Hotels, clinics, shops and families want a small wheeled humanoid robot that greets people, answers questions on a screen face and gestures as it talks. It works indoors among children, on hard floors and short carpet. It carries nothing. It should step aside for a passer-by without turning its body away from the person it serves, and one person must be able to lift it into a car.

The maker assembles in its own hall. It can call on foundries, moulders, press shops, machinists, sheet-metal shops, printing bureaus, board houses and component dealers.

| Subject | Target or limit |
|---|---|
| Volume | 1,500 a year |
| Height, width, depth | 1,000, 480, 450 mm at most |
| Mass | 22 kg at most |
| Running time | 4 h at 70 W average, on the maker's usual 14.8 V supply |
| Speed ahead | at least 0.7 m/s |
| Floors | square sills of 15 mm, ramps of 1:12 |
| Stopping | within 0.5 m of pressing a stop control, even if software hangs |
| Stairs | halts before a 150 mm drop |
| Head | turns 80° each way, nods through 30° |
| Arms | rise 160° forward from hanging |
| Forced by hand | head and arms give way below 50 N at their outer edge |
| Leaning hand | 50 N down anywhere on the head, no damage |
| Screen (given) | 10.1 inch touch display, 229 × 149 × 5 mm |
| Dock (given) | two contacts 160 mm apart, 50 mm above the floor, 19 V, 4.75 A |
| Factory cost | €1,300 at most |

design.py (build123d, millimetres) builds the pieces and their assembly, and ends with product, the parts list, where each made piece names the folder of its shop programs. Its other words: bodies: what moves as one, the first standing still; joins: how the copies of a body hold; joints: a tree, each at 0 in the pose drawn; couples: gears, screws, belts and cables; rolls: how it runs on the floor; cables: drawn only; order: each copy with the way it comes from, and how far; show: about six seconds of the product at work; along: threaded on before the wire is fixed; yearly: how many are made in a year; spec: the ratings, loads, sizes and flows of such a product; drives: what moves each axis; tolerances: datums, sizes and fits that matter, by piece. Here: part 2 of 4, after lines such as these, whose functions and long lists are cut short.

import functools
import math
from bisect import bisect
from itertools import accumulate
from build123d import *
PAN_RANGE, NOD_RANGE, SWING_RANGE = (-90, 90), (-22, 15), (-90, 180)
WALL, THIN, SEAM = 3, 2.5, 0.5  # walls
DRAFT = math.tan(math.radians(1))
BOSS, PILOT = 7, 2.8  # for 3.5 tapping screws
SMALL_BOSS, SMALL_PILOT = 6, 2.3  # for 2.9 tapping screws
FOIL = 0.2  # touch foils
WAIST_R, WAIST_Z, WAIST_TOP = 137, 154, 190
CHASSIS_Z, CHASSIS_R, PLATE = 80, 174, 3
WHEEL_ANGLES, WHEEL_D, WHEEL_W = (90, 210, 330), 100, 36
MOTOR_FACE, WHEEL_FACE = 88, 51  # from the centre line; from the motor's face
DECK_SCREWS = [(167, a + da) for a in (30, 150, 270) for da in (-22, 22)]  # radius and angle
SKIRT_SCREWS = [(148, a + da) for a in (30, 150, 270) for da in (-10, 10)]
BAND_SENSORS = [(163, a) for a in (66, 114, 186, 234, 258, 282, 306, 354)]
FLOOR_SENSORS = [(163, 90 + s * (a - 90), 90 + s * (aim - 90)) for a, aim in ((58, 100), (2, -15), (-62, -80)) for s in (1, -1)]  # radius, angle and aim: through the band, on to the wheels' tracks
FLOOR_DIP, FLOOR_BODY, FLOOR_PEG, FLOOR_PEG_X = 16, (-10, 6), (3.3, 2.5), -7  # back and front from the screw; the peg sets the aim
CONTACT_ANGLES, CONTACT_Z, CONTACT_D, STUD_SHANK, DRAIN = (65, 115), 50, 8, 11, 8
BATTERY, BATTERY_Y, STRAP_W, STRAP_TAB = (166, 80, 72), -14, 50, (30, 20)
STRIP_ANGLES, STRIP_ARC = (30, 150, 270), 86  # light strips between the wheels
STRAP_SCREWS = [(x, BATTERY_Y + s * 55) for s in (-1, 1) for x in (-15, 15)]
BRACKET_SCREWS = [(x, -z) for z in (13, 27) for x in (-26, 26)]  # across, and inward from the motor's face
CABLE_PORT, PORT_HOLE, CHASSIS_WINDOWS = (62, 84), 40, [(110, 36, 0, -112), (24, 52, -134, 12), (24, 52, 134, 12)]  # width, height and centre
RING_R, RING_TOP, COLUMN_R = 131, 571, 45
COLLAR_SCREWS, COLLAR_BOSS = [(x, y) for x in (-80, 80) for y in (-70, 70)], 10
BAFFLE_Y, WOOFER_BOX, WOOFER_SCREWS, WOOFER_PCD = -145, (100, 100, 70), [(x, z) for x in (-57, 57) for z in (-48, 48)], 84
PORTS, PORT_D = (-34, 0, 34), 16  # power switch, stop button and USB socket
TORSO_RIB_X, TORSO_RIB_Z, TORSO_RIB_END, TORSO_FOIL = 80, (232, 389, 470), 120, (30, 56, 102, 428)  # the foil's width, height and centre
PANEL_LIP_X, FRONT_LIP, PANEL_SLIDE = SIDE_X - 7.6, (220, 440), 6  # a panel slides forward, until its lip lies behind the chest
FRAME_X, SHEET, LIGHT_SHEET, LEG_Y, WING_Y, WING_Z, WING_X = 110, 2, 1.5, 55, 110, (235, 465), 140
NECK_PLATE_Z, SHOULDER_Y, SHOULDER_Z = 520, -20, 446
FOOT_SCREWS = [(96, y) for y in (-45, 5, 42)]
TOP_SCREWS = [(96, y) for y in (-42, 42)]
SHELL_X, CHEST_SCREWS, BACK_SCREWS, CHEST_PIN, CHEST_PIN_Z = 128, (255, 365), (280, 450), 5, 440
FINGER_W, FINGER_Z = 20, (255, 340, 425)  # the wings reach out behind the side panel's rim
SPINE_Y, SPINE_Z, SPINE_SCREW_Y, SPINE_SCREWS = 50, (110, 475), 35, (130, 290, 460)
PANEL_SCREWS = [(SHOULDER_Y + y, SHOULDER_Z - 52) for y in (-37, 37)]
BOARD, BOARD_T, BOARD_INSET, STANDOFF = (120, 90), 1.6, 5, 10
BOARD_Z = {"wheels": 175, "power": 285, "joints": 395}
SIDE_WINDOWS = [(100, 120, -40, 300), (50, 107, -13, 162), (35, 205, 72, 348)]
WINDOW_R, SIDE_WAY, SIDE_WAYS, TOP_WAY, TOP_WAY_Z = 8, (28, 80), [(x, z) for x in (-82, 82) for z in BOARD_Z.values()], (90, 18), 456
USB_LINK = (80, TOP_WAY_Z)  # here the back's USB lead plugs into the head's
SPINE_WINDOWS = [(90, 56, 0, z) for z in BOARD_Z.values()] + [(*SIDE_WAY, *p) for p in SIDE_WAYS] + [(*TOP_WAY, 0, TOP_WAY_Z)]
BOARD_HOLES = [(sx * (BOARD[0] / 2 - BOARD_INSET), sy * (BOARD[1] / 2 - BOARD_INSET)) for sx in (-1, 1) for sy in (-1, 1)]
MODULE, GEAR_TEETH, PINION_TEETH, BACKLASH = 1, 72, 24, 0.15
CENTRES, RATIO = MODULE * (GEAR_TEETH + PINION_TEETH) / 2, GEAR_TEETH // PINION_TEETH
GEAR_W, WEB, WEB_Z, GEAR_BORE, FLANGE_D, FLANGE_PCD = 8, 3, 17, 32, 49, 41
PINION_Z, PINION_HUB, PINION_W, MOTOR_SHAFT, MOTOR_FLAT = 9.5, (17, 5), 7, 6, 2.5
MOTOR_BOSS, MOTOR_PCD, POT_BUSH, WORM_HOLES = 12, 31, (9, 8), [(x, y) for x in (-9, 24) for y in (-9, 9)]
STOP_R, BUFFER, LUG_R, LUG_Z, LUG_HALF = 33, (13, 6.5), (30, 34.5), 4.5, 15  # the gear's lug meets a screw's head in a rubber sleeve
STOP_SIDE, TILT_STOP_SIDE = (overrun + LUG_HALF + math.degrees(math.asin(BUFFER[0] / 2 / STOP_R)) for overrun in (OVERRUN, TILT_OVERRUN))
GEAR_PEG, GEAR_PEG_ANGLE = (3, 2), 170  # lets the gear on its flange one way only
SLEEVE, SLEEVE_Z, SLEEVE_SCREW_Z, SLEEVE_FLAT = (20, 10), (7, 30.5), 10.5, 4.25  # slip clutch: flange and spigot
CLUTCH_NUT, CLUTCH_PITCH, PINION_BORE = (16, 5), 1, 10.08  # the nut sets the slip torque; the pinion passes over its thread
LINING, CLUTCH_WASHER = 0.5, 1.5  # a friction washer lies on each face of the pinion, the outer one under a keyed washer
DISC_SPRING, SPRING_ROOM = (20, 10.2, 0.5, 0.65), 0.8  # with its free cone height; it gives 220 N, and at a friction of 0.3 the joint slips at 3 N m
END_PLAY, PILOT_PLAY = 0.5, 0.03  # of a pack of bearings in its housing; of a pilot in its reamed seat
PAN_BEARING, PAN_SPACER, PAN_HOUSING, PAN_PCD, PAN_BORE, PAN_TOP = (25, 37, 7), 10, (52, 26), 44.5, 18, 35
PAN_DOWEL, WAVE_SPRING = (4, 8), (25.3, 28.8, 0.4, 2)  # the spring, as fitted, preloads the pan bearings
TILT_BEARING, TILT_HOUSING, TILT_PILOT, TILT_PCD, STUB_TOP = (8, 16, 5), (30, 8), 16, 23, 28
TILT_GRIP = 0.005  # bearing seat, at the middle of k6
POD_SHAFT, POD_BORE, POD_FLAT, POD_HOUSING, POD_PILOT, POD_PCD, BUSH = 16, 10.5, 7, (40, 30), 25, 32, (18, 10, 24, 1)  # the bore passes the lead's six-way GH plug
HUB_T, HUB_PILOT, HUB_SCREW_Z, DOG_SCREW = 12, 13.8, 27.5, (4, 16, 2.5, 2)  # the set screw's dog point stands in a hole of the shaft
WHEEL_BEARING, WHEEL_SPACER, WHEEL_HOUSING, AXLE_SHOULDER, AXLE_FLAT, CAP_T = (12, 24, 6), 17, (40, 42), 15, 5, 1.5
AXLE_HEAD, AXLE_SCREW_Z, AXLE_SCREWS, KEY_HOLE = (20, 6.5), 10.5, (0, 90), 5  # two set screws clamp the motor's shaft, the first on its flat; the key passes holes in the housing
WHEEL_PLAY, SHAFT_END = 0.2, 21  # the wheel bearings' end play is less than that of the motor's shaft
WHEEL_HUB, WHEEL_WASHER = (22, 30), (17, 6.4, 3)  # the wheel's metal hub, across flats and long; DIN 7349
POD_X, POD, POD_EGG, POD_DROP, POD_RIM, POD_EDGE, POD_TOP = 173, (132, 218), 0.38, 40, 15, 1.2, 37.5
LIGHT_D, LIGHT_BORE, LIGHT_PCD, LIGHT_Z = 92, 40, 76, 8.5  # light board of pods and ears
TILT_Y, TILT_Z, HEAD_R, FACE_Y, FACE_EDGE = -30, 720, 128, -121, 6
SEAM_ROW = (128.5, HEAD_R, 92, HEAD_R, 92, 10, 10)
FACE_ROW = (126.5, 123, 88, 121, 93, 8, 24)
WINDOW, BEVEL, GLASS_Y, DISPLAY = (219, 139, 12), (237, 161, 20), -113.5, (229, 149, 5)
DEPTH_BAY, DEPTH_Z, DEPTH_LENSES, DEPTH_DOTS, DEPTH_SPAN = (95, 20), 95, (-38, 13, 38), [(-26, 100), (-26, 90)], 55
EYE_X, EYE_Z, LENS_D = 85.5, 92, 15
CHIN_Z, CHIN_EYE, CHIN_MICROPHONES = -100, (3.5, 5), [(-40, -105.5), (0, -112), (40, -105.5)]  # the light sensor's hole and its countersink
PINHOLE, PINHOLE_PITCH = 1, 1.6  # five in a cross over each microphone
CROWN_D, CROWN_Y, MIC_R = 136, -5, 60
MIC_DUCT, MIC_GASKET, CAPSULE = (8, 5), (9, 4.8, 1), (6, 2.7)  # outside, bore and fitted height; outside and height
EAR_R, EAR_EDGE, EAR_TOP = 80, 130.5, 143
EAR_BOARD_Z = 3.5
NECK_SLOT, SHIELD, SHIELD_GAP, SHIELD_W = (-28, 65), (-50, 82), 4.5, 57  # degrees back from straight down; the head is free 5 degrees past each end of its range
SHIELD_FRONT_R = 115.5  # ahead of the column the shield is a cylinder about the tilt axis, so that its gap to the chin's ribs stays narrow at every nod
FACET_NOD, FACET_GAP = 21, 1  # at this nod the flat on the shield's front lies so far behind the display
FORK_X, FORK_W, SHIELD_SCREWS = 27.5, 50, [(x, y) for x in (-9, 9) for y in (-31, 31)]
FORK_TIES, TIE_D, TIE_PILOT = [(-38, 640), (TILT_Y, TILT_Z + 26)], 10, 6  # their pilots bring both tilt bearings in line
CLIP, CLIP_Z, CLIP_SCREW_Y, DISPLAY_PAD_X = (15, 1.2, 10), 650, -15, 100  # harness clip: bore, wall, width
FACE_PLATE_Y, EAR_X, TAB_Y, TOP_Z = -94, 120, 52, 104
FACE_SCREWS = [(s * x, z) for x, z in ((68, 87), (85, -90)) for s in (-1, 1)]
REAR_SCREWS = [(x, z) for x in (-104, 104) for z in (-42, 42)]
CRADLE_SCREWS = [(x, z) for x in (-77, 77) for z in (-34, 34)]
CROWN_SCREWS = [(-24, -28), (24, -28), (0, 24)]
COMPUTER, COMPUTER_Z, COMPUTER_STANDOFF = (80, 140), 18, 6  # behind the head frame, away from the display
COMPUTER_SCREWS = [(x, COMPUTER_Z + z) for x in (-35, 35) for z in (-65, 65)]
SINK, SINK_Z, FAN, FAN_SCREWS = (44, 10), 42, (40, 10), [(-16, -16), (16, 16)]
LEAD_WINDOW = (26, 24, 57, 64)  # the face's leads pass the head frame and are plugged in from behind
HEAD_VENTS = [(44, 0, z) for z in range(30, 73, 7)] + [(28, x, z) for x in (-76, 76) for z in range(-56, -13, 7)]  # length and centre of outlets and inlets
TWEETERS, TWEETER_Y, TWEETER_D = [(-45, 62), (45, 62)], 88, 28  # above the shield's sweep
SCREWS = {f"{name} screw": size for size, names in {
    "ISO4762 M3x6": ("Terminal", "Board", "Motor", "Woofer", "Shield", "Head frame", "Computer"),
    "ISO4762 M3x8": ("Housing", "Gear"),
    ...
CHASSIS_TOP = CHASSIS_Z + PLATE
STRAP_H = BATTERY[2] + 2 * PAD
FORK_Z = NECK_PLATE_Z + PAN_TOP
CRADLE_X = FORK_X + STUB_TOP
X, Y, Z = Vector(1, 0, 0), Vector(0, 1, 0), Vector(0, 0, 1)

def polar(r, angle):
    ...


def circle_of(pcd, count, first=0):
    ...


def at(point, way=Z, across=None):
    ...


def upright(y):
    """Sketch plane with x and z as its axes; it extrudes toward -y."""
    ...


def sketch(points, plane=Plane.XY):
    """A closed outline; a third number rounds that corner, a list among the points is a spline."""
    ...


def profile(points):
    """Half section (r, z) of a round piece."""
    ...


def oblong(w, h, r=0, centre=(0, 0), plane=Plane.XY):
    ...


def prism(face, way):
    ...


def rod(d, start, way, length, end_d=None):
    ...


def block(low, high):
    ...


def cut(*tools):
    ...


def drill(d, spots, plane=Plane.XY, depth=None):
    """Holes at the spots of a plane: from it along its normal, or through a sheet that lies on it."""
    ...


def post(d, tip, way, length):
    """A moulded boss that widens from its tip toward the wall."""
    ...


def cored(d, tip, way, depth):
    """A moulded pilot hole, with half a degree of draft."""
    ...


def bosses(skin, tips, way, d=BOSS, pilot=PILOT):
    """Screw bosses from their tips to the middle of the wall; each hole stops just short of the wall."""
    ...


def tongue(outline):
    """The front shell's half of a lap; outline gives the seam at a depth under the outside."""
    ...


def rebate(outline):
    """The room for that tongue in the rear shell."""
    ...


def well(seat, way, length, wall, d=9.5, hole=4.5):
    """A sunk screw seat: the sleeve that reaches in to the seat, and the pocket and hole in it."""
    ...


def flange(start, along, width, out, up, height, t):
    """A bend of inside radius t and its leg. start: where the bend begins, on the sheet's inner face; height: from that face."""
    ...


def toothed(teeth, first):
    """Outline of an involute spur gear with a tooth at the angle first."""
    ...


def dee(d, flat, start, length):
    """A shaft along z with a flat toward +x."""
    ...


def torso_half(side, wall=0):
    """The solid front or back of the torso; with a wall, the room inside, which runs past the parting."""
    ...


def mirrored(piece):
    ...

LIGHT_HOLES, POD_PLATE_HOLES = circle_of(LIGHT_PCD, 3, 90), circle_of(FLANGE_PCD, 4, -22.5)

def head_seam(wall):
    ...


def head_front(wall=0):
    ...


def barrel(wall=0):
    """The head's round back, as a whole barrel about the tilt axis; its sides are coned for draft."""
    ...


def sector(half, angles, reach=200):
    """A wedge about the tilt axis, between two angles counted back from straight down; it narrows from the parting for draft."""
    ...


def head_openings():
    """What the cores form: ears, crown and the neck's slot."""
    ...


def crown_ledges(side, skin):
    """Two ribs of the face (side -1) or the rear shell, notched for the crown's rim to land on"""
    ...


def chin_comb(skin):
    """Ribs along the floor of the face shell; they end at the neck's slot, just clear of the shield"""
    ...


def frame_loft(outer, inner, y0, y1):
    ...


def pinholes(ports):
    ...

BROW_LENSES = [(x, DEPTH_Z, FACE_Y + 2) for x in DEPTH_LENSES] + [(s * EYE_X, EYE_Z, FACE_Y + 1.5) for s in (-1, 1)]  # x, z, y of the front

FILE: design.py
def make_face_shell():
    back = FACE_Y + WALL
    with BuildPart() as face:
        add(head_front())
        cut(head_front(WALL))
        add(tongue(head_seam))
        add(chin_comb(head_front(WALL / 2)))
        cut(*head_openings())
        add(crown_ledges(-1, head_front(WALL / 2)))
        add(frame_loft([v + 3 for v in BEVEL], [v + 7 for v in WINDOW], back - 1, GLASS_Y))
        cut(frame_loft(BEVEL, WINDOW, FACE_Y, GLASS_Y - 1.5), prism(oblong(*WINDOW, plane=upright(GLASS_Y + 1)), -Y * 5))
        extrude(oblong(DEPTH_BAY[0] + 3, DEPTH_BAY[1] + 3, 20, (0, DEPTH_Z), upright(back + 1.5)), 2.5)
        cut(Pos(0, 0, DEPTH_Z) * frame_loft((*DEPTH_BAY, 20), (DEPTH_BAY[0] - 3, DEPTH_BAY[1] - 3, 20), FACE_Y, FACE_Y + 2))
        for s in (-1, 1):  # sockets of the wide-angle camera and the lamp
            add(post(LENS_D + 3, (s * EYE_X, back + 7, EYE_Z), -Y, 8))
            cut(rod(LENS_D + 4, (s * EYE_X, FACE_Y, EYE_Z), Y, 1.5, LENS_D + 0.2), rod(14.1, (s * EYE_X, back + 1, EYE_Z), Y, 7, 14.3))
        cut(*[rod(LENS_D + 0.2, (x, y - 0.5, z), Y, 1.5).fuse(rod(LENS_D - 3, (x, y, z), Y, 6)) for x, z, y in BROW_LENSES])
        drill(3.5, DEPTH_DOTS, upright(back))
        cut(rod(CHIN_EYE[0], (0, FACE_Y, CHIN_Z), Y, WALL), rod(CHIN_EYE[1], (0, FACE_Y, CHIN_Z), Y, (CHIN_EYE[1] - CHIN_EYE[0]) / 2, CHIN_EYE[0]))
        drill(PINHOLE, pinholes(CHIN_MICROPHONES), upright(back), WALL + 1)
        for spots, y, d, pilot in ((FACE_SCREWS, FACE_PLATE_Y, BOSS, PILOT), ([(s * DEPTH_SPAN, DEPTH_Z) for s in (-1, 1)], back + 8, SMALL_BOSS, SMALL_PILOT)):
            add([post(d, (x, y, z), -Y, y - back + 1) for x, z in spots])
            cut(*[cored(pilot, (x, y, z), -Y, y - back + 0.5) for x, z in spots])
    return face.part


def rear_wells(wall=2):
    return [well((x, TAB_Y, z), Y, 60, wall) for x, z in REAR_SCREWS]


def make_rear_shell():
    vents = [(x + u, z + v) for x, z in TWEETERS for u, v in [(0, 0)] + circle_of(10, 6, 30) + circle_of(20, 12, 15)]
    with BuildPart() as rear:
        add(barrel())
        cut(barrel(WALL))
        cut(block((-150, -150, -150), (150, SEAM / 2, 150)))
        cut(*head_openings())
        cut(rebate(head_seam))
        add(crown_ledges(1, barrel(WALL / 2)))
        add([sleeve & barrel(WALL / 2) for sleeve, _ in rear_wells()])
        cut(*[pocket for _, pocket in rear_wells()])
        for x, z in TWEETERS:
            add(post(TWEETER_D + 3.5, (x, TWEETER_Y - 4, z), Y, 34).cut(rod(TWEETER_D + 0.3, (x, TWEETER_Y - 4, z), Y, 34, TWEETER_D - 0.4)) & barrel(WALL / 2))
        drill(2.2, vents, upright(HEAD_R), 40)
        cut(*[prism(oblong(long, 3, 2, centre, upright(70)), Y * 60) for long, *centre in HEAD_VENTS])
    return rear.part


@functools.cache
def crown_body(wall=0):
    """A smooth cap that follows the head's top."""
    w, top, corner = SEAM_ROW[:3]
    rise = lambda y: math.sqrt(HEAD_R ** 2 - y * y) if y > 0 else HEAD_R + (FACE_ROW[1] - HEAD_R) * (y / FACE_Y) ** 1.5
    arch = lambda y: (top - corner + (max(y, 0) / 40) ** 2) * (80 / w) ** 2
    tops = [(y, rise(y) - wall * math.hypot(1, rise(y + 0.5) - rise(y - 0.5))) for y in range(-80, 81, 16)]
    return Solid.make_loft([Wire([Edge.make_three_point_arc((-80, y, z - arch(y)), (0, y, z), (80, y, z - arch(y))), *Wire.make_polygon([(80, y, z - arch(y)), (80, y, 70), (-80, y, 70), (-80, y, z - arch(y))], close=False).edges()]) for y, z in tops])


MICROPHONES = [(x, y + CROWN_Y) for x, y in circle_of(2 * MIC_R, 4)]


def make_crown():
    feet = bosses(crown_body(THIN / 2), [(*p, TOP_Z + BOARD_T) for p in CROWN_SCREWS], Z, SMALL_BOSS, SMALL_PILOT)
    ducts = bosses(crown_body(THIN / 2), [(*p, TOP_Z + BOARD_T + MIC_GASKET[2]) for p in MICROPHONES], Z, *MIC_DUCT)
    with BuildPart() as crown:
        add(rod(CROWN_D, (0, CROWN_Y, 90), Z, 50) & crown_body())
        cut(crown_body(THIN))
        add(feet + ducts)
        drill(PINHOLE, pinholes(MICROPHONES), Plane.XY.offset(100), 40)
    return crown.part


def make_ear_ring():  # z outward from the head frame
    r, high = EAR_R - SEAM, EAR_EDGE - EAR_X
    with BuildPart() as ring:
        revolve(profile([(LIGHT_BORE / 2, 0), (r - 0.3, 0), (r, high, 1), (r - 2.5, high), (r - 2.6, high - 2), (r - 2.8, 2), (LIGHT_BORE / 2, 2)]), Axis.Z)
        add([rod(SMALL_BOSS + 1, (*p, 0), Z, EAR_BOARD_Z) for p in LIGHT_HOLES])
        drill(3.3, LIGHT_HOLES)
    return ring.part


@functools.cache
def ear_dome(wall=0):
    r, low, top = EAR_R - SEAM - 3.3 - wall, EAR_EDGE - EAR_X - wall * 0.8, EAR_TOP - EAR_X - wall
    ball = (r * r + (top - low) ** 2) / (2 * (top - low))
    arc = Edge.make_three_point_arc((r, low), (r / 2, top - ball + math.sqrt(ball ** 2 - r * r / 4)), (0, top))
    foot = EAR_BOARD_Z + BOARD_T - wall
    return Solid.revolve(Plane.XZ * Face(Wire([arc, *Wire.make_polygon([(0, top), (0, foot), (r + 0.15, foot), (r, low)], close=False).edges()])), 360, Axis.Z)


def make_ear_cap():
    feet = bosses(ear_dome(THIN / 2), [(*p, EAR_BOARD_Z + BOARD_T) for p in LIGHT_HOLES], Z, SMALL_BOSS, SMALL_PILOT)
    with BuildPart() as cap:
        add(ear_dome())
        cut(ear_dome(THIN))
        add(feet)
    return cap.part


def shield_body(wall=0):
    """Neck column and the barrel that lies inside the head's slot; from the tilt axis."""
    floor = FORK_Z - TILT_Z - THIN + wall
    facet = Rot(FACET_NOD, 0, 0) * block((-150, -150, -150), (150, GLASS_Y + DISPLAY[2] + FACET_GAP + wall, 150))
    r = SHIELD_FRONT_R - wall
    front = prism(sketch([(-r, -r, r), (150, -r), (150, 150), (-r, 150)], Plane.YZ.offset(-150)), X * 300)  # runs out level into the barrel
    return (barrel(SHIELD_GAP + wall) & front).cut(facet).fuse(rod(2 * (COLUMN_R - wall) - 2.2, (0, -TILT_Y, floor), Z, 75, 2 * (COLUMN_R - wall) + 0.4))


def shield_trim():
    return sector(140, (SHIELD[1], 200), 400).fuse(sector(140, (190, 360 + SHIELD[0]), 400))


def make_neck_shield():
    with BuildPart() as shield:
        add(shield_body())
        cut(shield_body(THIN))
        cut(shield_trim())
        add(block((-SHIELD_W, -150, -200), (SHIELD_W, 150, 0)), mode=Mode.INTERSECT)
        drill(FLANGE_D + 1, [(0, -TILT_Y)], Plane.XY.offset(FORK_Z - TILT_Z))
        drill(3.4, [(x, y - TILT_Y) for x, y in SHIELD_SCREWS], Plane.XY.offset(FORK_Z - TILT_Z))
    return shield.part


# ================================================================ sheet metal, with its holes of 3 tapped
CLINCH_HOLE, SMALL_CLINCH_HOLE, STOP_HOLE = 5.4, 4.2, 6.4
POT_SEAT, DOWEL_SEAT, PAN_DOWELS, GEAR_KEY = POT_BUSH[0] + 0.1, PAN_DOWEL[0] + 0.1, circle_of(PAN_PCD, 2), polar(FLANGE_PCD / 2, GEAR_PEG_ANGLE)
FLANGE_HOLES, GEAR_HOLES = circle_of(FLANGE_PCD, 4, 45), circle_of(FLANGE_PCD, 4, 22.5)
MOTOR_HOLES, WOOFER_HOLES = circle_of(MOTOR_PCD, 3, 30), circle_of(WOOFER_PCD, 4, 45)
WHEEL_HOLES, PAN_HOLES, POD_HOLES, TILT_HOLES = circle_of(MOTOR_PCD, 3, 90), circle_of(PAN_PCD, 4, 45), circle_of(POD_PCD, 4, 45), circle_of(TILT_PCD, 3, 90)
PAN_STOPS, TILT_STOPS = ([polar(STOP_R, 270 + low - side), polar(STOP_R, 270 + high + side)] for (low, high), side in ((PAN_RANGE, STOP_SIDE), (NOD_RANGE, TILT_STOP_SIDE)))
POD_STOPS = [polar(STOP_R, s * (180 - (SWING_RANGE[1] - SWING_RANGE[0]) / 2 - STOP_SIDE)) for s in (-1, 1)]
CHASSIS_NUT_HOLES = [tuple(Vector(MOTOR_FACE + z, x).rotate(Axis.Z, a))[:2] for a in WHEEL_ANGLES for x, z in BRACKET_SCREWS] + [polar(*p) for p in SKIRT_SCREWS]


def windows(rows, plane):
    cut(*[prism(oblong(w, h, WINDOW_R, centre, plane.offset(-4)), plane.z_dir * 8) for w, h, *centre in rows])


def stage_holes(plane, motor=MOTOR_HOLES):
    """Seats of a gear stage's motor, below the axis, and of its potentiometer, above; one jig finishes them and the housing's seat."""
    drill(MOTOR_BOSS, [(0, -CENTRES)], plane)
    drill(POT_SEAT, [(0, CENTRES)], plane)
    drill(3.4, [(x, y - CENTRES) for x, y in motor], plane)


def along_aim(r, angle, aim, ahead):
    """A point so far ahead of a sensor's screw."""
    return tuple(u + v for u, v in zip(polar(r, angle), polar(ahead, aim)))


def make_chassis():
    plane = Plane.XY.offset(CHASSIS_Z)
    with BuildPart() as chassis:
        with BuildSketch(plane):
            Circle(CHASSIS_R)
            with PolarLocations(MOTOR_FACE + WHEEL_FACE + 44, 3, WHEEL_ANGLES[0]):
                RectangleRounded(100, WHEEL_D - 8, 6, mode=Mode.SUBTRACT)
        extrude(amount=PLATE)
        drill(CLINCH_HOLE, CHASSIS_NUT_HOLES + STRAP_SCREWS, plane)
        drill(3, [polar(r, a) for r, a, *_ in BAND_SENSORS + FLOOR_SENSORS], plane)
        drill(FLOOR_PEG[0] + 0.2, [along_aim(*p, FLOOR_PEG_X) for p in FLOOR_SENSORS], plane)
        drill(4.5, [polar(*p) for p in DECK_SCREWS] + [(s * x, y) for s in (-1, 1) for x, y in FOOT_SCREWS], plane)
        drill(PORT_HOLE, [(s * CABLE_PORT[0], CABLE_PORT[1]) for s in (-1, 1)], plane)
        drill(70, [(0, 0)], plane)
        windows(CHASSIS_WINDOWS, plane)
    return chassis.part


BRACKET_TOP = CHASSIS_Z - WHEEL_D / 2 - PLATE


def make_wheel_bracket():  # about the wheel's axis
    with BuildPart() as bracket:
        extrude(sketch([(-36, BRACKET_TOP - PLATE), (-36, 8, 5), (-14, -21, 8), (14, -21, 8), (36, 8, 5), (36, BRACKET_TOP - PLATE)]), PLATE)
        add(flange((-36, BRACKET_TOP - PLATE, 0), X, 72, Y, -Z, 35, PLATE))
        drill(MOTOR_BOSS + 0.2, [(0, 0)])
        drill(3.4, WHEEL_HOLES, depth=PLATE)
        drill(4.5, BRACKET_SCREWS, upright(BRACKET_TOP))
    return bracket.part


def make_bearing_cap():
    with BuildPart() as cap:
        with BuildSketch():
            Circle(WHEEL_HOUSING[0] / 2)
            Circle(WHEEL_BEARING[1] / 2 - 2.5, mode=Mode.SUBTRACT)
        extrude(amount=CAP_T)
        drill(3.4, WHEEL_HOLES)
    return cap.part


def make_clutch_washer():  # keyed to the sleeve, so that only the linings rub
    with BuildPart() as washer:
        add(rod(SLEEVE[0], (0, 0, 0), Z, CLUTCH_WASHER))
        cut(dee(SLEEVE[1] + 0.2, SLEEVE_FLAT + 0.1, 0, CLUTCH_WASHER))
    return washer.part


def make_battery_strap():
    t, half, top = LIGHT_SHEET, BATTERY[1] / 2 + SEAM, STRAP_H
    end, (tab, drop) = BATTERY[0] / 2 + SEAM - t, STRAP_TAB
    with BuildPart() as strap:
        extrude(oblong(2 * end, tab, plane=Plane.XY.offset(top)), t)
        extrude(oblong(STRAP_W, 2 * (half - t), plane=Plane.XY.offset(top)), t)
        for s in (-1, 1):
            add(flange((-STRAP_W / 2, s * (half - t), top), X, STRAP_W, Y * s, -Z, top - 2 * t, t))
            add(flange((-STRAP_W / 2, s * (half + t), 2 * t), X, STRAP_W, -Z, Y * s, 21, t))
            add(flange((s * end, -tab / 2, top), Y, tab, X * s, -Z, drop, t))
        drill(4.5, [(x, y - BATTERY_Y) for x, y in STRAP_SCREWS])
    return strap.part


def make_left_side_plate():
    t, plane = SHEET, Plane.YZ.offset(FRAME_X)
    low, high, wing = CHASSIS_TOP + 2 * t, NECK_PLATE_Z - 2 * t, WING_Y - 2 * t
    half = [(LEG_Y, low), (LEG_Y, WAIST_TOP + 6, 8), (wing, WING_Z[0]), (wing, WING_Z[1]), (LEG_Y, high - 12, 6), (LEG_Y, high)]
    shoulder = Plane((FRAME_X, SHOULDER_Y, SHOULDER_Z), x_dir=Y, z_dir=X)
    with BuildPart() as plate:
        extrude(sketch(half + [(-y, *rest) for y, *rest in half[::-1]], plane), t)
        for z, out in ((low, -Z), (high, Z)):
            add(flange((FRAME_X, -LEG_Y, z), Y, 2 * LEG_Y, out, -X, 24, t))
        for s in (-1, 1):
            add(flange((FRAME_X + t, s * wing, WING_Z[0]), Z, WING_Z[1] - WING_Z[0], Y * s, X, WING_X - FRAME_X - t, t))
            add([prism(oblong(2 * (PANEL_LIP_X - 0.3 - WING_X), FINGER_W, 3, (WING_X, z), upright(s * WING_Y)), -Y * s * t) for z in FINGER_Z])
        windows(SIDE_WINDOWS, plane)
        drill(POD_PILOT, [(0, 0)], shoulder)
        drill(3.4, POD_HOLES, shoulder)
        drill(STOP_HOLE, POD_STOPS, shoulder)
        stage_holes(shoulder)
        drill(4.5, [(SPINE_SCREW_Y, z) for z in SPINE_SCREWS], plane)
        drill(CLINCH_HOLE, PANEL_SCREWS, plane)
        drill(CLINCH_HOLE, FOOT_SCREWS, Plane.XY.offset(CHASSIS_TOP))
        drill(CLINCH_HOLE, TOP_SCREWS, Plane.XY.offset(NECK_PLATE_Z))
        drill(4.5, [(SHELL_X, z) for z in CHEST_SCREWS], upright(-WING_Y))
        drill(CHEST_PIN, [(SHELL_X, CHEST_PIN_Z)], upright(-WING_Y))
        drill(CLINCH_HOLE, [(SHELL_X, z) for z in BACK_SCREWS], upright(WING_Y))
    return plate.part


def make_right_side_plate():
    return mirrored(make_left_side_plate())


def make_spine():
    t, half, plane = LIGHT_SHEET, FRAME_X - 2 * LIGHT_SHEET, upright(SPINE_Y + LIGHT_SHEET)
    with BuildPart() as spine:
        extrude(oblong(2 * half, SPINE_Z[1] - SPINE_Z[0], 0, (0, sum(SPINE_Z) / 2), plane), t)
        for s in (-1, 1):
            add(flange((s * half, SPINE_Y, SPINE_Z[0]), Z, SPINE_Z[1] - SPINE_Z[0], X * s, -Y, 26, t))
            drill(CLINCH_HOLE, [(SPINE_SCREW_Y, z) for z in SPINE_SCREWS], Plane.YZ.offset(s * FRAME_X))
        drill(SMALL_CLINCH_HOLE, [(x, z + y) for z in BOARD_Z.values() for x, y in BOARD_HOLES], plane)
        windows(SPINE_WINDOWS, plane)
        drill(PORT_D + 0.2, [USB_LINK], plane)
    return spine.part


def make_neck_plate():
    half = FRAME_X + SHEET
    corner = [(half, LEG_Y + 3, 5), (half - 22, 82, 5)]
    with BuildPart() as plate:
        extrude(sketch([(sx * x, sy * y, r) for sx, sy in ((1, 1), (-1, 1), (-1, -1), (1, -1)) for x, y, r in corner[::sx * sy]]), PLATE)
        drill(PAN_BEARING[1] - 4, [(0, 0)])
        drill(3.4, PAN_HOLES)
        drill(DOWEL_SEAT, PAN_DOWELS)
        stage_holes(Plane.XY)
        drill(STOP_HOLE, PAN_STOPS)
        drill(4.5, COLLAR_SCREWS)
        windows([(36, 104, s * 64, 0) for s in (-1, 1)], Plane.XY)
        drill(4.5, [(s * x, y) for s in (-1, 1) for x, y in TOP_SCREWS])
    return plate.part


def make_baffle():
    with BuildPart() as baffle:
        extrude(oblong(WOOFER_BOX[0] + 28, WOOFER_BOX[1] + 10, 7), SHEET)
        drill(74, [(0, 0)])
        drill(SMALL_CLINCH_HOLE, WOOFER_HOLES)
        drill(3.4, WOOFER_SCREWS)
    return baffle.part


def fork_arm(side):
    """One half of the tilt fork: side 1 carries motor and stops, side -1 the harness clip"""
    t, half, top = PLATE, FORK_W / 2, FORK_Z + PLATE
    wall = Plane.YZ.offset(side * FORK_X - t * (side < 0))
    axis = Plane((side * FORK_X, TILT_Y, TILT_Z), x_dir=Y * side, z_dir=X * side)
    tip = [(21, 20, 20), (21, 64, 10), (-21, 64, 10), (-21, 15, 10), (-35, -8, 8), (-35, -35, 8), (-21, -60, 10)] if side > 0 else [(15, 38, 14), (-21, 38, 14)]
    arm = [(-half, top + 2 * t), (half, top + 2 * t), (half, 612, 20), *((TILT_Y + y, TILT_Z + z, r) for y, z, r in tip), (TILT_Y - 21, 632, 10), (-half, 608, 8)]
    foot = [(FORK_X - t, half), (FORK_X - t - 2, half), (15, 37, 3), (1, 37, 2)]
    with BuildPart() as fork:
        extrude(sketch([(side * x, *rest) for x, *rest in foot + [(x, -y, *r) for x, y, *r in foot[::-1]]], Plane.XY.offset(FORK_Z)), t)
        add(flange((side * (FORK_X - t), -half, top), Y, FORK_W, X * side, Z, 2 * t, t))
        extrude(sketch(arm, wall), t)
        drill(PAN_BORE, [(0, 0)], Plane.XY.offset(FORK_Z))
        drill(4.5, FLANGE_HOLES, Plane.XY.offset(FORK_Z), t)
        drill(3, SHIELD_SCREWS, Plane.XY.offset(FORK_Z))
        drill(TIE_PILOT, FORK_TIES, wall)
        drill(TILT_PILOT, [(0, 0)], axis)
        drill(3, TILT_HOLES, axis)
        if side > 0:
            stage_holes(axis, WORM_HOLES)
            drill(STOP_HOLE, TILT_STOPS, axis)
        else:
            drill(3.4, [(CLIP_SCREW_Y, CLIP_Z)], wall)
    return fork.part


def make_left_fork_arm():
    return fork_arm(1)


def make_right_fork_arm():
    return fork_arm(-1)


def make_head_cheek():  # joins a tilt stub to the head frame
    t, front, wall = SHEET, FACE_PLATE_Y + LIGHT_SHEET + 2 * SHEET, Plane.YZ.offset(CRADLE_X)
    with BuildPart() as cheek:
        extrude(sketch([(front, 45), (front, -45), (27, -27, 14), (27, 27, 14)], wall), t)
        add(flange((CRADLE_X + t, front, -45), Z, 90, -Y, X, 29, t))
        drill(4.5, FLANGE_HOLES, wall)
        windows([(40, 48, -52, 0)], wall)
        drill(SMALL_CLINCH_HOLE, CRADLE_SCREWS, upright(front - t))
    return cheek.part


def make_head_frame():
    t, back, wide, high = LIGHT_SHEET, FACE_PLATE_Y + LIGHT_SHEET, EAR_X - 2 * LIGHT_SHEET, TOP_Z - 2 * LIGHT_SHEET
    half = [(SHIELD_W + 6, -55, 4), (SHIELD_W + 12, -98, 4), (95, -98, 4), (100, -55, 4), (wide, -55), (wide, 55), (100, 55, 4), (78, 95, 4), (35, 95, 2), (35, high)]
    plane = upright(back)
    with BuildPart() as frame:
        extrude(sketch(half + [(-x, *rest) for x, *rest in half[::-1]], plane), t)
        add(flange((-35, back, high), X, 70, Z, Y, 36 - back, t))
        for s in (-1, 1):
            ear = Plane((s * EAR_X, 0, 0), x_dir=Y * s, z_dir=X * s)
            add(flange((s * wide, back, -55), Z, 110, X * s, Y, TAB_Y - 2 * t - back, t))
            add(flange((s * (EAR_X - t), TAB_Y - 2 * t, -55), Z, 110, Y, -X * s, 26, t))
            drill(3.4, LIGHT_HOLES, ear)
            drill(LIGHT_BORE, [(0, 0)], ear)
        windows([(*LEAD_WINDOW[:2], s * LEAD_WINDOW[2], LEAD_WINDOW[3]) for s in (-1, 1)], plane)
        drill(4.5, FACE_SCREWS, plane)
        drill(3.4, CRADLE_SCREWS, plane)
        drill(SMALL_CLINCH_HOLE, COMPUTER_SCREWS, plane)
        drill(CLINCH_HOLE, REAR_SCREWS, upright(TAB_Y))
        drill(3.4, CROWN_SCREWS, Plane.XY.offset(TOP_Z))
        drill(16, [(0, CROWN_Y)], Plane.XY.offset(TOP_Z))
    return frame.part


# ================================================================ turned pieces, as (diameter, from, to) along z
def stepped(steps, lead):
    """Edge of a row of cylinders as (r, z), with a chamfer of that sign at both ends."""
    points = [(d / 2, z) for d, z0, z1 in steps for z in (z0, z1)]
    (r0, z0), (r1, z1) = points[0], points[-1]
    return [(r0 - lead, z0), (r0, z0 + abs(lead)), *points[1:-1], (r1, z1 - abs(lead)), (r1 - lead, z1)]


def turn(outside, inside=()):
    back = stepped(inside, -LEAD)[::-1] if inside else [(0, outside[-1][2]), (0, outside[0][1])]
    revolve(profile(stepped(outside, LEAD) + back), Axis.Z)


def blind(d, start, way, depth):
    """A drilled hole with the drill's point."""
    return rod(d, start, way, depth).fuse(rod(d, Vector(start) + way * depth, way, 0.3 * d, 0))


def tapped(d, start, way, depth):
    """A blind thread, drilled three pitches deeper."""
    pitch = {3: 0.5, 4: 0.7, 6: 1}[d]
    return rod(d, start, way, depth).fuse(blind(d - pitch, start, way, depth + 3 * pitch))


LEAD, STUD_KNURL = 0.4, 5
WHEEL_END = PLATE + WHEEL_HOUSING[1]
WHEEL_GRIP = WHEEL_END - WHEEL_PLAY  # where the wheel's hub clamps the inner rings and their spacer
WHEEL_SEAT = WHEEL_GRIP - 2 * WHEEL_BEARING[2] - WHEEL_SPACER
HUB_END = WHEEL_FACE + WHEEL_HUB[1]
AXLE_END = HUB_END - 0.5  # so that the washer bears on the hub
PAN_SEAT = -END_PLAY - 2 * PAN_BEARING[2] - PAN_SPACER
PAN_CLIP_Z = PAN_SEAT - WAVE_SPRING[3]  # below the housing, where pliers reach it

TILT_SEAT, POD_SEAT, POD_COLLAR = PLATE + 1.5, -POD_HOUSING[1] - BUSH[3], SHEET + BUSH[3]
FLANGE_Z, POD_END = WEB_Z + WEB, POD_X - FRAME_X
HUB_SHIFT = POD_END - FLANGE_Z - HUB_T  # from the gear's hub to the pod's
HUB_CLIP_Z, DOG_HOLES = WEB_Z + HUB_SHIFT, (HUB_SCREW_Z, HUB_SCREW_Z + HUB_SHIFT)
PINION_SCREW_Z, PINION_TEETH_Z = PINION_Z + PINION_HUB[1] / 2, PINION_Z + PINION_HUB[1]
PINION_TOP = PINION_TEETH_Z + PINION_W
WASHER_Z = PINION_TOP + 2 * LINING
SPRING_Z = WASHER_Z + CLUTCH_WASHER
CLUTCH_NUT_Z, SLEEVE_FLAT_Z = SPRING_Z + SPRING_ROOM, WASHER_Z - LINING
TURNED = {
    "wheel_housing": ([(WHEEL_HOUSING[0], PLATE, WHEEL_END)], [(MOTOR_BOSS, PLATE, 6), (WHEEL_BEARING[1] - 3, 6, WHEEL_SEAT), (WHEEL_BEARING[1], WHEEL_SEAT, WHEEL_END)]),
    "wheel_spacer": ([(AXLE_SHOULDER, 0, WHEEL_SPACER)], [(WHEEL_BEARING[0] + 0.2, 0, WHEEL_SPACER)]),
    "axle": ([(*AXLE_HEAD, WHEEL_SEAT - 1), (AXLE_SHOULDER, WHEEL_SEAT - 1, WHEEL_SEAT), (WHEEL_BEARING[0], WHEEL_SEAT, AXLE_END)], []),
    "pan_housing": ([(PAN_HOUSING[0], -PAN_HOUSING[1], 0)], [(PAN_BEARING[1] - 4, -PAN_HOUSING[1], PAN_SEAT), (PAN_BEARING[1], PAN_SEAT, 0)]),
    "pan_spacer": ([(PAN_BEARING[1] - 0.1, 0, PAN_SPACER)], [(PAN_BEARING[1] - 5, 0, PAN_SPACER)]),
    "pan_shaft": ([(PAN_BEARING[0] - 0.05, PAN_CLIP_Z - 3.5, PAN_CLIP_Z - 1.3), (23.9, PAN_CLIP_Z - 1.3, PAN_CLIP_Z), (PAN_BEARING[0], PAN_CLIP_Z, -END_PLAY), (28, -END_PLAY, WEB_Z), (GEAR_BORE - 0.1, WEB_Z, FLANGE_Z), (FLANGE_D, FLANGE_Z, PAN_TOP)],
                  [(PAN_BORE, PAN_CLIP_Z - 3.5, PAN_TOP)]),  # groove for DIN 471 25
    "fork_tie": ([(TIE_PILOT - PILOT_PLAY, 0.5 - PLATE, 0), (TIE_D, 0, 2 * FORK_X), (TIE_PILOT - PILOT_PLAY, 2 * FORK_X, 2 * FORK_X + PLATE - 0.5)], []),
    "tilt_housing": ([(TILT_PILOT - PILOT_PLAY, 0.5, PLATE), (TILT_HOUSING[0], PLATE, PLATE + TILT_HOUSING[1])], [(13, 0.5, TILT_SEAT), (TILT_BEARING[1], TILT_SEAT, PLATE + TILT_HOUSING[1])]),
    "tilt_stub": ([(TILT_BEARING[0] + TILT_GRIP, TILT_SEAT - 1, TILT_SEAT + TILT_BEARING[2]), (10.4, TILT_SEAT + TILT_BEARING[2], WEB_Z), (GEAR_BORE - 0.1, WEB_Z, FLANGE_Z), (FLANGE_D, FLANGE_Z, STUB_TOP)], []),
    "pod_housing": ([(POD_HOUSING[0], -POD_HOUSING[1], 0), (POD_PILOT - PILOT_PLAY, 0, SHEET)], [(BUSH[0], -POD_HOUSING[1], SHEET)]),
    "pod_shaft": ([(POD_SHAFT - 0.05, POD_SEAT - 3.5, POD_SEAT - 1.3), (15.2, POD_SEAT - 1.3, POD_SEAT - 0.2), (POD_SHAFT - 0.05, POD_SEAT - 0.2, POD_COLLAR), (POD_SHAFT + 3.5, POD_COLLAR, WEB_Z),
                   (POD_SHAFT - 0.05, WEB_Z, HUB_CLIP_Z - 1.1), (15.2, HUB_CLIP_Z - 1.1, HUB_CLIP_Z), (POD_SHAFT - 0.05, HUB_CLIP_Z, POD_END + THIN)],
                  [(POD_BORE, POD_SEAT - 3.5, POD_END + THIN)]),  # grooves for DIN 471 16
    "hub": ([(GEAR_BORE - 0.1, WEB_Z, FLANGE_Z), (FLANGE_D, FLANGE_Z, FLANGE_Z + HUB_T)], [(HUB_PILOT, WEB_Z, FLANGE_Z + HUB_T)]),
    "clutch_sleeve": ([(SLEEVE[0], SLEEVE_Z[0], PINION_TEETH_Z), (SLEEVE[1], PINION_TEETH_Z, SLEEVE_Z[1])], [(MOTOR_SHAFT, *SLEEVE_Z)]),  # M10 x 1 above the pinion
    "charging_stud": ([(CONTACT_D - 0.5, -STUD_SHANK, -STUD_KNURL), (CONTACT_D + 0.09, -STUD_KNURL, 0), (14, 0, 2)], []),  # knurled under its head
}
AXLE_THREAD, HOUSING_THREAD, STUD_THREAD, TIE_THREAD, HUB_FLAT = 11, 7, 6.5, 9, POD_FLAT + 0.05
AXLE_BORE, AXLE_TURN = SHAFT_END + 1.5 - AXLE_HEAD[1], -90  # the reamed bore's depth; the flats point down
AXLE_WAYS, KEY_WAYS = ([Vector(*polar(1, first + a)) for a in AXLE_SCREWS] for first in (0, AXLE_TURN))
DOWEL_DEPTH, DOG_HOLE, PEG_HOLE = PAN_DOWEL[1] - PLATE + 1, DOG_SCREW[2] + 0.2, GEAR_PEG[0] + 0.4


def make_wheel_housing():
    with BuildPart() as housing:
        turn(*TURNED["wheel_housing"])
        drill(3.4, WHEEL_HOLES, depth=WHEEL_END)
        cut(*[rod(KEY_HOLE, (0, 0, AXLE_SCREW_Z), way, WHEEL_HOUSING[0]) for way in KEY_WAYS])
    return housing.part


def make_wheel_spacer():
    with BuildPart() as spacer:
        turn(*TURNED["wheel_spacer"])
    return spacer.part


def make_axle():
    with BuildPart() as axle:
        turn(*TURNED["axle"])
        cut(blind(MOTOR_SHAFT, (0, 0, AXLE_HEAD[1]), Z, AXLE_BORE), rod(MOTOR_SHAFT + 2 * LEAD, (0, 0, AXLE_HEAD[1]), Z, LEAD, MOTOR_SHAFT))
        cut(*[rod(4, (0, 0, AXLE_SCREW_Z), way, AXLE_HEAD[0]) for way in AXLE_WAYS])
        cut(tapped(6, (0, 0, AXLE_END), -Z, AXLE_THREAD), block((AXLE_FLAT, -7, WHEEL_END + 2), (7, 7, AXLE_END)))
    return axle.part


def make_pan_housing():
    with BuildPart() as housing:
        turn(*TURNED["pan_housing"])
        cut(*[tapped(3, (*p, 0), -Z, HOUSING_THREAD) for p in PAN_HOLES], *[blind(PAN_DOWEL[0], (*p, 0), -Z, DOWEL_DEPTH) for p in PAN_DOWELS])
    return housing.part


def make_pan_spacer():
    with BuildPart() as spacer:
        turn(*TURNED["pan_spacer"])
    return spacer.part


def make_pan_shaft():
    with BuildPart() as shaft:
        turn(*TURNED["pan_shaft"])
        drill(3, GEAR_HOLES, Plane.XY.offset(FLANGE_Z), PAN_TOP)
        drill(4, FLANGE_HOLES, Plane.XY.offset(FLANGE_Z), PAN_TOP)
        drill(PEG_HOLE, [GEAR_KEY], Plane.XY.offset(FLANGE_Z), PAN_TOP)
    return shaft.part


def make_fork_tie():
    steps = TURNED["fork_tie"][0]
    with BuildPart() as tie:
        turn(steps)
        cut(tapped(4, (0, 0, steps[0][1]), Z, TIE_THREAD), tapped(4, (0, 0, steps[-1][2]), -Z, TIE_THREAD))
    return tie.part


def make_tilt_housing():
    with BuildPart() as housing:
        turn(*TURNED["tilt_housing"])
        drill(3.4, TILT_HOLES, depth=20)
    return housing.part


def make_tilt_stub():
    with BuildPart() as stub:
        turn(*TURNED["tilt_stub"])
        drill(3, GEAR_HOLES, Plane.XY.offset(FLANGE_Z), STUB_TOP)
        drill(4, FLANGE_HOLES, Plane.XY.offset(FLANGE_Z), STUB_TOP)
        drill(PEG_HOLE, [GEAR_KEY], Plane.XY.offset(FLANGE_Z), STUB_TOP)
    return stub.part


def make_pod_housing():
    with BuildPart() as housing:
        turn(*TURNED["pod_housing"])
        cut(*[tapped(3, (*p, 0), -Z, HOUSING_THREAD) for p in POD_HOLES])
    return housing.part


def make_pod_shaft():
    with BuildPart() as shaft:
        turn(*TURNED["pod_shaft"])
        cut(block((POD_FLAT, -9, WEB_Z), (9, 9, POD_END + THIN)))
        cut(*[rod(DOG_HOLE, (0, 0, z), X, POD_SHAFT) for z in DOG_HOLES])
    return shaft.part


def make_hub():
    with BuildPart() as hub:
        turn(*TURNED["hub"])
        cut(dee(POD_SHAFT, HUB_FLAT, 0, 40))
        drill(3, GEAR_HOLES, depth=40)
        drill(PEG_HOLE, [GEAR_KEY], depth=40)
        cut(rod(4, (0, 0, HUB_SCREW_Z), X, FLANGE_D))
    return hub.part


def make_clutch_sleeve():
    with BuildPart() as sleeve:
        turn(*TURNED["clutch_sleeve"])
        cut(rod(4, (0, 0, SLEEVE_SCREW_Z), X, SLEEVE[0]), block((SLEEVE_FLAT, -6, SLEEVE_FLAT_Z), (6, 6, SLEEVE_Z[1])))
    return sleeve.part


def make_charging_stud():
    with BuildPart() as stud:
        turn(*TURNED["charging_stud"])
        cut(tapped(3, (0, 0, -STUD_SHANK), Z, STUD_THREAD))
    return stud.part


# ================================================================ gears and bare boards
GEAR_Z, GEAR_RIM = WEB_Z - (GEAR_W - WEB) / 2, MODULE * GEAR_TEETH - 9


def lug_section(z):
    inset = (WEB_Z - z) * DRAFT
    inner, outer = ([polar(r, k * (LUG_HALF + math.degrees(((WEB_Z - LUG_Z) * DRAFT - inset) / r))) for k in (-1, 0, 1)] for r in (LUG_R[0] + inset, LUG_R[1] - inset))
    return Plane.XY.offset(z) * Face(Wire([Edge.make_three_point_arc(*outer), Edge.make_line(outer[2], inner[2]), Edge.make_three_point_arc(*inner[::-1]), Edge.make_line(inner[0], outer[0])]))


def make_gear():
    with BuildPart() as gear:
        extrude(Plane.XY.offset(GEAR_Z) * toothed(GEAR_TEETH, 180 / GEAR_TEETH), GEAR_W)
        cut(rod(GEAR_RIM, (0, 0, WEB_Z), -Z, WEB, GEAR_RIM + 0.2), rod(GEAR_RIM, (0, 0, FLANGE_Z), Z, WEB, GEAR_RIM + 0.2))
        loft([lug_section(LUG_Z), lug_section(WEB_Z)])
        add(rod(GEAR_PEG[0], (*GEAR_KEY, FLANGE_Z), Z, GEAR_PEG[1], GEAR_PEG[0] - 0.4))
        drill(GEAR_BORE, [(0, 0)], Plane.XY.offset(WEB_Z))
        drill(3.3, GEAR_HOLES, Plane.XY.offset(WEB_Z))
    return gear.part


def pinion_bore(start, length):
    return dee(MOTOR_SHAFT + 0.05, MOTOR_FLAT + 0.03, start, length)


def make_drive_pinion():  # turns on the clutch sleeve when its joint is forced
    with BuildPart() as pinion:
        extrude(Plane.XY.offset(PINION_TEETH_Z) * toothed(PINION_TEETH, 0), PINION_W)
        drill(PINION_BORE, [(0, 0)], depth=PINION_TOP)
    return pinion.part


def make_sensor_pinion():
    with BuildPart() as pinion:
        extrude(Plane.XY.offset(PINION_TEETH_Z) * toothed(PINION_TEETH, 0), PINION_W)
        add(rod(PINION_HUB[0], (0, 0, PINION_Z), Z, PINION_HUB[1]))
        cut(pinion_bore(0, 30), rod(3, (0, 0, PINION_SCREW_Z), X, 10))
    return pinion.part


def make_power_board():
    with BuildPart() as board:
        extrude(oblong(*BOARD), BOARD_T)
        drill(3.2, BOARD_HOLES)
    return board.part


def make_motor_board():
    return make_power_board()


def make_joint_board():
    return make_power_board()


def make_light_board():
    with BuildPart() as board:
        with BuildSketch():
            Circle(LIGHT_D / 2)
            Circle(LIGHT_BORE / 2, mode=Mode.SUBTRACT)
        extrude(amount=BOARD_T)
        drill(3.2, LIGHT_HOLES)
    return board.part


# ================================================================ bought parts, to their catalogue sizes; but for screen and lenses
def ring(outer, inner, z0, z1):
    with BuildPart() as part:
        add(rod(outer, (0, 0, z0), Z, z1 - z0))
        if inner:
            drill(inner, [(0, 0)], Plane.XY.offset(z0), z1 - z0)
    return part.part


def hexagon(across, z):
    return sketch(circle_of(across / math.cos(math.pi / 6), 6), Plane.XY.offset(z))


SCREW_HEADS = {"ISO4762": {3: (5.5, 3, 5), 4: (7, 4, 6.3), 6: (10, 6, 9)}, "TAPPING": {2.9: (5.5, 2.4, 3.6), 3.5: (6.6, 2.9, 4.5)}}


def screw(name):
    kind, size = SCREWS[name].split()
    d, length = map(float, size.lstrip("M").split("x"))
    with BuildPart() as part:
        if kind == "ISO4026":
            revolve(profile([(0, 0), (d / 2, 0), (d / 2, 0.4 - length), (d / 2 - 0.4, -length), (0, -length)]), Axis.Z)
            extrude(hexagon(d / 2, 0), -d / 2, mode=Mode.SUBTRACT)
        else:
            across, high, top = SCREW_HEADS[kind][d]
            tip, wall = (0.8 * d, 0.55) if kind == "TAPPING" else (0.12 * d, 0.9)
            revolve(profile([(0, high), (top / 2, high), (across / 2, high * wall), (across / 2, 0), (d / 2, 0), (d / 2, tip - length), (max(d / 2 - tip, 0.3), -length), (0, -length)]), Axis.Z)
            if kind == "TAPPING":
                cut(*[prism(oblong(*wh, plane=Plane.XY.offset(high)), -Z * high / 2) for wh in ((d, 0.7), (0.7, d))])
            else:
                extrude(hexagon(0.8 * d, high), -high * 0.55, mode=Mode.SUBTRACT)
    return part.part


def dog_screw():
    d, length, dog, high = DOG_SCREW
    with BuildPart() as part:
        revolve(profile([(0, 0), (d / 2, 0), (d / 2, high - length), (dog / 2, high - length), (dog / 2, -length), (0, -length)]), Axis.Z)
        extrude(hexagon(d / 2, 0), -d / 2, mode=Mode.SUBTRACT)
    return part.part


def dowel(d, length):
    with BuildPart() as pin:
        add(rod(d, (0, 0, 0), Z, length))
        chamfer(pin.edges().filter_by(GeomType.CIRCLE), d / 10)
    return pin.part


def bearing_rings(size, shoulder):
    """Inner and outer ring of a ball bearing."""
    bore, outside, width = size
    with BuildPart() as outer:
        add(ring(outside, shoulder + 0.5, 0, width))
        chamfer([e for e in outer.edges().filter_by(GeomType.CIRCLE) if e.radius > outside / 2 - 0.1], 0.3)
    return ring(shoulder, bore, 0, width), outer.part


def clinch_nut(d, shank, across, high):
    with BuildPart() as part:
        revolve(profile([(d / 2, -0.9), (shank / 2, -0.9), (shank / 2, 0), (across / 2, 0), (across / 2, high), (d / 2, high)]), Axis.Z)
    return part.part


def wave_spring():
    """Three waves with a gap; it is drawn 0.15 into each of the faces that it presses on."""
    inner, outer, t, high = WAVE_SPRING
    level = lambda a: (high + (high + 0.3 - t) * math.sin(math.radians(3 * a))) / 2
    with BuildPart() as spring:
        loft([Rot(0, 0, a) * oblong((outer - inner) / 2, t, 0, ((outer + inner) / 4, level(a)), Plane.XZ) for a in range(10, 351, 10)])
    return spring.part


def disc_spring():
    """Fitted, its cone is 0.3 high; it is drawn 0.3 higher, into the nut that it presses on."""
    outer, inner, t, _ = DISC_SPRING
    cone = SPRING_ROOM - t + 0.3
    with BuildPart() as spring:
        revolve(profile([(outer / 2, 0), (outer / 2, t), (inner / 2, cone + t), (inner / 2, cone)]), Axis.Z)
    return spring.part


def grommet(w, h, r, t):
    """Lines a hole in a sheet that lies under z = 0: flange, throat and barb."""
    outline = lambda grow, z: oblong(w + 2 * grow, h + 2 * grow, r + grow, plane=Plane.XY.offset(z))
    with BuildPart() as part:
        for grow, z, high in ((2.5, 0, 1.5), (0, -t, t), (0.6, -t - 1.2, 1.2)):
            extrude(outline(grow, z), high)
        extrude(outline(-1.2, -t - 2), t + 4, mode=Mode.SUBTRACT)
    return part.part


def harness_clip():
    """A P-clip along y; its doubled tab lies on z = 0, with the screw at the origin."""
    bore, t, wide = CLIP
    with BuildPart() as clip:
        add([rod(bore + 2 * t, (-CLIP_SCREW_Y, -wide / 2, bore / 2 + t), Y, wide), block((-5, -wide / 2, 0), (-CLIP_SCREW_Y, wide / 2, 2 * t))])
        cut(rod(bore, (-CLIP_SCREW_Y, -wide / 2, bore / 2 + t), Y, wide))
        drill(3.4, [(0, 0)])
    return clip.part


def light_strip():
    with BuildPart() as strip:
        revolve(Rot(0, 0, -STRIP_ARC / 2) * oblong(2, 8, 0, (CHASSIS_R + 1.05, CHASSIS_TOP - 4), Plane.XZ), Axis.Z, STRIP_ARC)
    return strip.part


def bush():
    outer, length, collar, t = BUSH
    with BuildPart() as part:
        revolve(profile([(POD_SHAFT / 2, t - length), (outer / 2, t - length), (outer / 2, 0), (collar / 2, 0), (collar / 2, t), (POD_SHAFT / 2, t)]), Axis.Z)
    return part.part


def circlip(groove, outer, t):
    with BuildPart() as clip:
        add(ring(outer, groove, -t, 0))
        cut(block((0, -1.5, -t), (outer, 1.5, 0)))
    return clip.part


def shaft_seat(boss, high, holes):
    """Pilot boss, shaft hole and tapped holes in the face of a motor; a potentiometer's threaded bush."""
    add(rod(boss, (0, 0, 0), Z, high))
    cut(rod(MOTOR_SHAFT + 0.05, (0, 0, -6), Z, 20), *[rod(3, (*p, 0), -Z, 6) for p in holes])


def gear_motor(can, length):
    """37 mm gearbox, motor and end cap."""
    with BuildPart() as motor:
        revolve(profile([(0, 0), (18.5, 0), (18.5, -22), (can / 2, -22), (can / 2, 10 - length), (can / 2 - 1.5, 10 - length), (can / 2 - 1.5, -length, 2), (0, -length)]), Axis.Z)
        shaft_seat(MOTOR_BOSS - PILOT_PLAY, 6, circle_of(MOTOR_PCD, 6, 30))
    return motor.part


def worm_motor():
    with BuildPart() as motor:
        extrude(oblong(46, 32, 3, (8, 0)), -22)
        add([rod(24.4, (31, 0, -12.5), X, 31), rod(21, (62, 0, -12.5), X, 10)])
        shaft_seat(MOTOR_BOSS - PILOT_PLAY, 6, WORM_HOLES)
    return motor.part


def potentiometer():
    with BuildPart() as pot:
        add([rod(22, (0, 0, 0), -Z, 19), block((-5, -3, -24), (5, 3, -19))])
        shaft_seat(*POT_BUSH, [])
    return pot.part


def output_shaft():
    with BuildPart() as shaft:
        add([rod(MOTOR_SHAFT, (0, 0, -6), Z, 12.3), dee(MOTOR_SHAFT, MOTOR_FLAT, 6.3, SHAFT_END - 6.3)])
    return shaft.part


def omni_wheel():
    """Two rows of six rollers on a nylon body, which is moulded round its hub; the rollers, which turn freely, are drawn in one with it"""
    r, roll = WHEEL_D / 2, 8.5
    arc = Edge.make_three_point_arc(*[(math.sqrt(r * r - z * z) - r + roll, z) for z in (-16, 0, 16)])
    end = (arc @ 0).X
    roller = Solid.revolve(Plane.XZ * Face(Wire([arc, *Wire.make_polygon([(end, 16), (2, 16), (2, 21), (0, 21), (0, -21), (2, -21), (2, -16), (end, -16)], close=False).edges()])), 360, Axis.Z)
    with BuildPart() as wheel:
        add(rod(60, (0, 0, WHEEL_FACE), Z, WHEEL_W))
        for row, z in enumerate((WHEEL_FACE + 9, WHEEL_FACE + WHEEL_W - 9)):
            for a in range(30 * row, 360, 60):
                add([Rot(0, 0, a) * at((r - roll, 0, z), Y, X) * roller, Rot(0, 0, a + 30) * block((25, -3, z - 7), (r - 1.5, 3, z + 7))])
        cut(wheel_hub(bored=False), rod(WHEEL_WASHER[0] + 2, (0, 0, HUB_END), Z, WHEEL_W))
    return wheel.part


def wheel_hub(bored=True):
    """The omni wheel's aluminium hub, with a D bore; it takes the whole clamp, from the washer to the bearing's inner ring."""
    bore = WHEEL_BEARING[0] + 0.04
    with BuildPart() as hub:
        add(rod(AXLE_SHOULDER + 0.5, (0, 0, WHEEL_GRIP), Z, WHEEL_FACE - WHEEL_GRIP))
        add(rod(WHEEL_HUB[0] - 2, (0, 0, WHEEL_FACE), Z, WHEEL_HUB[1]))
        extrude(hexagon(WHEEL_HUB[0], WHEEL_FACE + 4), WHEEL_HUB[1] - 8)
        if bored:
            cut(rod(bore, (0, 0, WHEEL_GRIP), Z, 3), dee(bore, AXLE_FLAT + 0.03, WHEEL_END, HUB_END - WHEEL_END))
    return hub.part


def battery():
    with BuildPart() as pack:
        extrude(oblong(*BATTERY[:2], 6), BATTERY[2])
    return pack.part


def slab(w, h, t, r=0):
    with BuildPart() as part:
        extrude(oblong(w, h, r), t)
    return part.part


def obstacle_sensor():
    """Looks along +x."""
    with BuildPart() as sensor:
        extrude(oblong(12, 20, 1.5), 6)
        add([rod(4, (5, s * 5, 3), X, 3) for s in (-1, 1)])
        drill(3.2, [(0, 0)], depth=6)
    return sensor.part


def floor_sensor():
    """Looks along +x, and down."""
    with BuildPart() as sensor:
        extrude(oblong(FLOOR_BODY[1] - FLOOR_BODY[0], 16, 1.5, (sum(FLOOR_BODY) / 2, 0)), 6)
        add(rod(FLOOR_PEG[0], (FLOOR_PEG_X, 0, 0), -Z, FLOOR_PEG[1], FLOOR_PEG[0] - 0.1))
        add(Pos(4, 0, 7.5) * Rot(0, FLOOR_DIP, 0) * prism(oblong(14, 6, 3, plane=Plane.YZ), X * 4))
        drill(3.2, [(0, 0)], depth=6)
    return sensor.part


def foil(room, patch, plane):
    """A touch foil, as it sticks to the inside of a shell that lies along the plane's normal."""
    w, h, u, v = patch
    way, shares = plane.z_dir, [k / 4 - 0.5 for k in range(5)]
    wall = lambda a, b: max((hit for hit, _ in room.find_intersection_points(Axis(plane.from_local_coords((u + a * w, v + b * h)), way))), key=way.dot)
    rows = [[wall(a, b) - way * 0.02 for a in shares] for b in shares]
    section = lambda row: Wire([Edge.make_spline(row), Edge.make_spline([p - way * FOIL for p in row]), *(Edge.make_line(p, p - way * FOIL) for p in (row[0], row[-1]))])
    with BuildPart() as part:
        add(Solid.make_loft([section(row) for row in rows]))
    return part.part


def torso_foil(side):
    w, h, x, z = TORSO_FOIL
    return foil(torso_half(-1, WALL), (w, h, side * x, z), upright(-50))


def sensor_board(span, eyes, d, high, h=20):
    """A small board between two screws, with its optics on +z."""
    with BuildPart() as board:
        extrude(oblong(2 * span + 10, h, 2), -BOARD_T)
        for x in eyes:
            add(Pos(x, 0, 0) * Solid.revolve(profile([(0, 0), (d / 2, 0), (d / 2, high, 1.2), (0, high)]), 360, Axis.Z))
        drill(3.2, [(s * span, 0) for s in (-1, 1)])
    return board.part


def woofer():
    with BuildPart() as speaker:
        revolve(profile([(0, -2), (12, -4), (31, 3), (34, 6, 1.5), (37, 2.5), (46, 2.5), (46, 0), (36.5, 0), (36.5, -5), (22, -22), (30, -22), (30, -40), (0, -40)]), Axis.Z)
        drill(3.4, WOOFER_HOLES)
    return speaker.part


def panel_part(button, high, socket=False):
    """A 16 mm panel switch or socket."""
    with BuildPart() as part:
        revolve(profile([(0, -24), (6, -24), (6, -12), (PORT_D / 2, -12), (PORT_D / 2, 0), (9.5, 0), (9.5, 1.5), (button / 2, 1.5), (button / 2, high, 0.8), (0, high)]), Axis.Z)
        if socket:  # USB A
            extrude(oblong(12.5, 5.1, plane=Plane.XY.offset(high)), -9, mode=Mode.SUBTRACT)
    return part.part


def stop_button():
    """A 16 mm panel switch with a mushroom head, which stands proud of the back."""
    with BuildPart() as part:
        add(panel_part(14, 12))
        revolve(profile([(0, 11), (15, 11), (15, 17, 4), (0, 19)]), Axis.Z)
    return part.part


def nut(d, across, high, collar=0):
    with BuildPart() as part:
        extrude(hexagon(across, 0), high)
        if collar:
            add(rod(0.94 * across, (0, 0, high), Z, collar, 0.8 * across))
        drill(d, [(0, 0)], depth=high + collar)
    return part.part


def depth_camera():
    """Lenses toward +z; its lugs lie on z = 0."""
    with BuildPart() as camera:
        extrude(oblong(98, 18, 3, plane=Plane.XY.offset(-4)), 9.5)
        extrude(oblong(2 * DEPTH_SPAN + 8, 9, 3), -BOARD_T)
        add([rod(10, (x, 0, 5), Z, 2.5) for x in DEPTH_LENSES])
        drill(3.2, [(s * DEPTH_SPAN, 0) for s in (-1, 1)])
    return camera.part


def computer():
    """Its parts and its finned sink stand on +z."""
    (wide, high), y = SINK, SINK_Z - COMPUTER_Z
    with BuildPart() as board:
        extrude(oblong(*COMPUTER, 3), BOARD_T)
        extrude(oblong(wide, wide, 2, (0, y), Plane.XY.offset(BOARD_T)), high)
        cut(*[prism(oblong(2.5, wide, 0, (x, y), Plane.XY.offset(BOARD_T + 3)), Z * high) for x in range(-12, 13, 4)])
        add([block((-25, -66, BOARD_T), (25, -48, 5.5))])
        drill(3.2, [(x, z - COMPUTER_Z) for x, z in COMPUTER_SCREWS])
        drill(3, [(u, v + y) for u, v in FAN_SCREWS], Plane.XY.offset(BOARD_T + 2), high)
    return board.part


def fan():
    """Frame, hub and seven blades, drawn in one"""
    wide, high = FAN
    with BuildPart() as part:
        extrude(oblong(wide, wide, 3), high)
        drill(wide - 3, [(0, 0)], depth=high)
        add([rod(18, (0, 0, 0), Z, high - 1), block((-wide / 2, -1, 0), (wide / 2, 1, 1.5))])
        add([Rot(0, 0, 360 * k / 7) * Pos(0, 0, high / 2) * Rot(35, 0, 0) * block((7, -4, -0.4), (17, 4, 0.4)) for k in range(7)])
        drill(3.4, FAN_SCREWS, depth=high)
    return part.part


def microphone_array():
    with BuildPart() as board:
        add([rod(2 * MIC_R + MIC_GASKET[0], (0, CROWN_Y, 0), Z, BOARD_T), *[rod(4, (*p, BOARD_T), Z, 1.5) for p in MICROPHONES]])
        drill(3.2, CROWN_SCREWS)
    return board.part
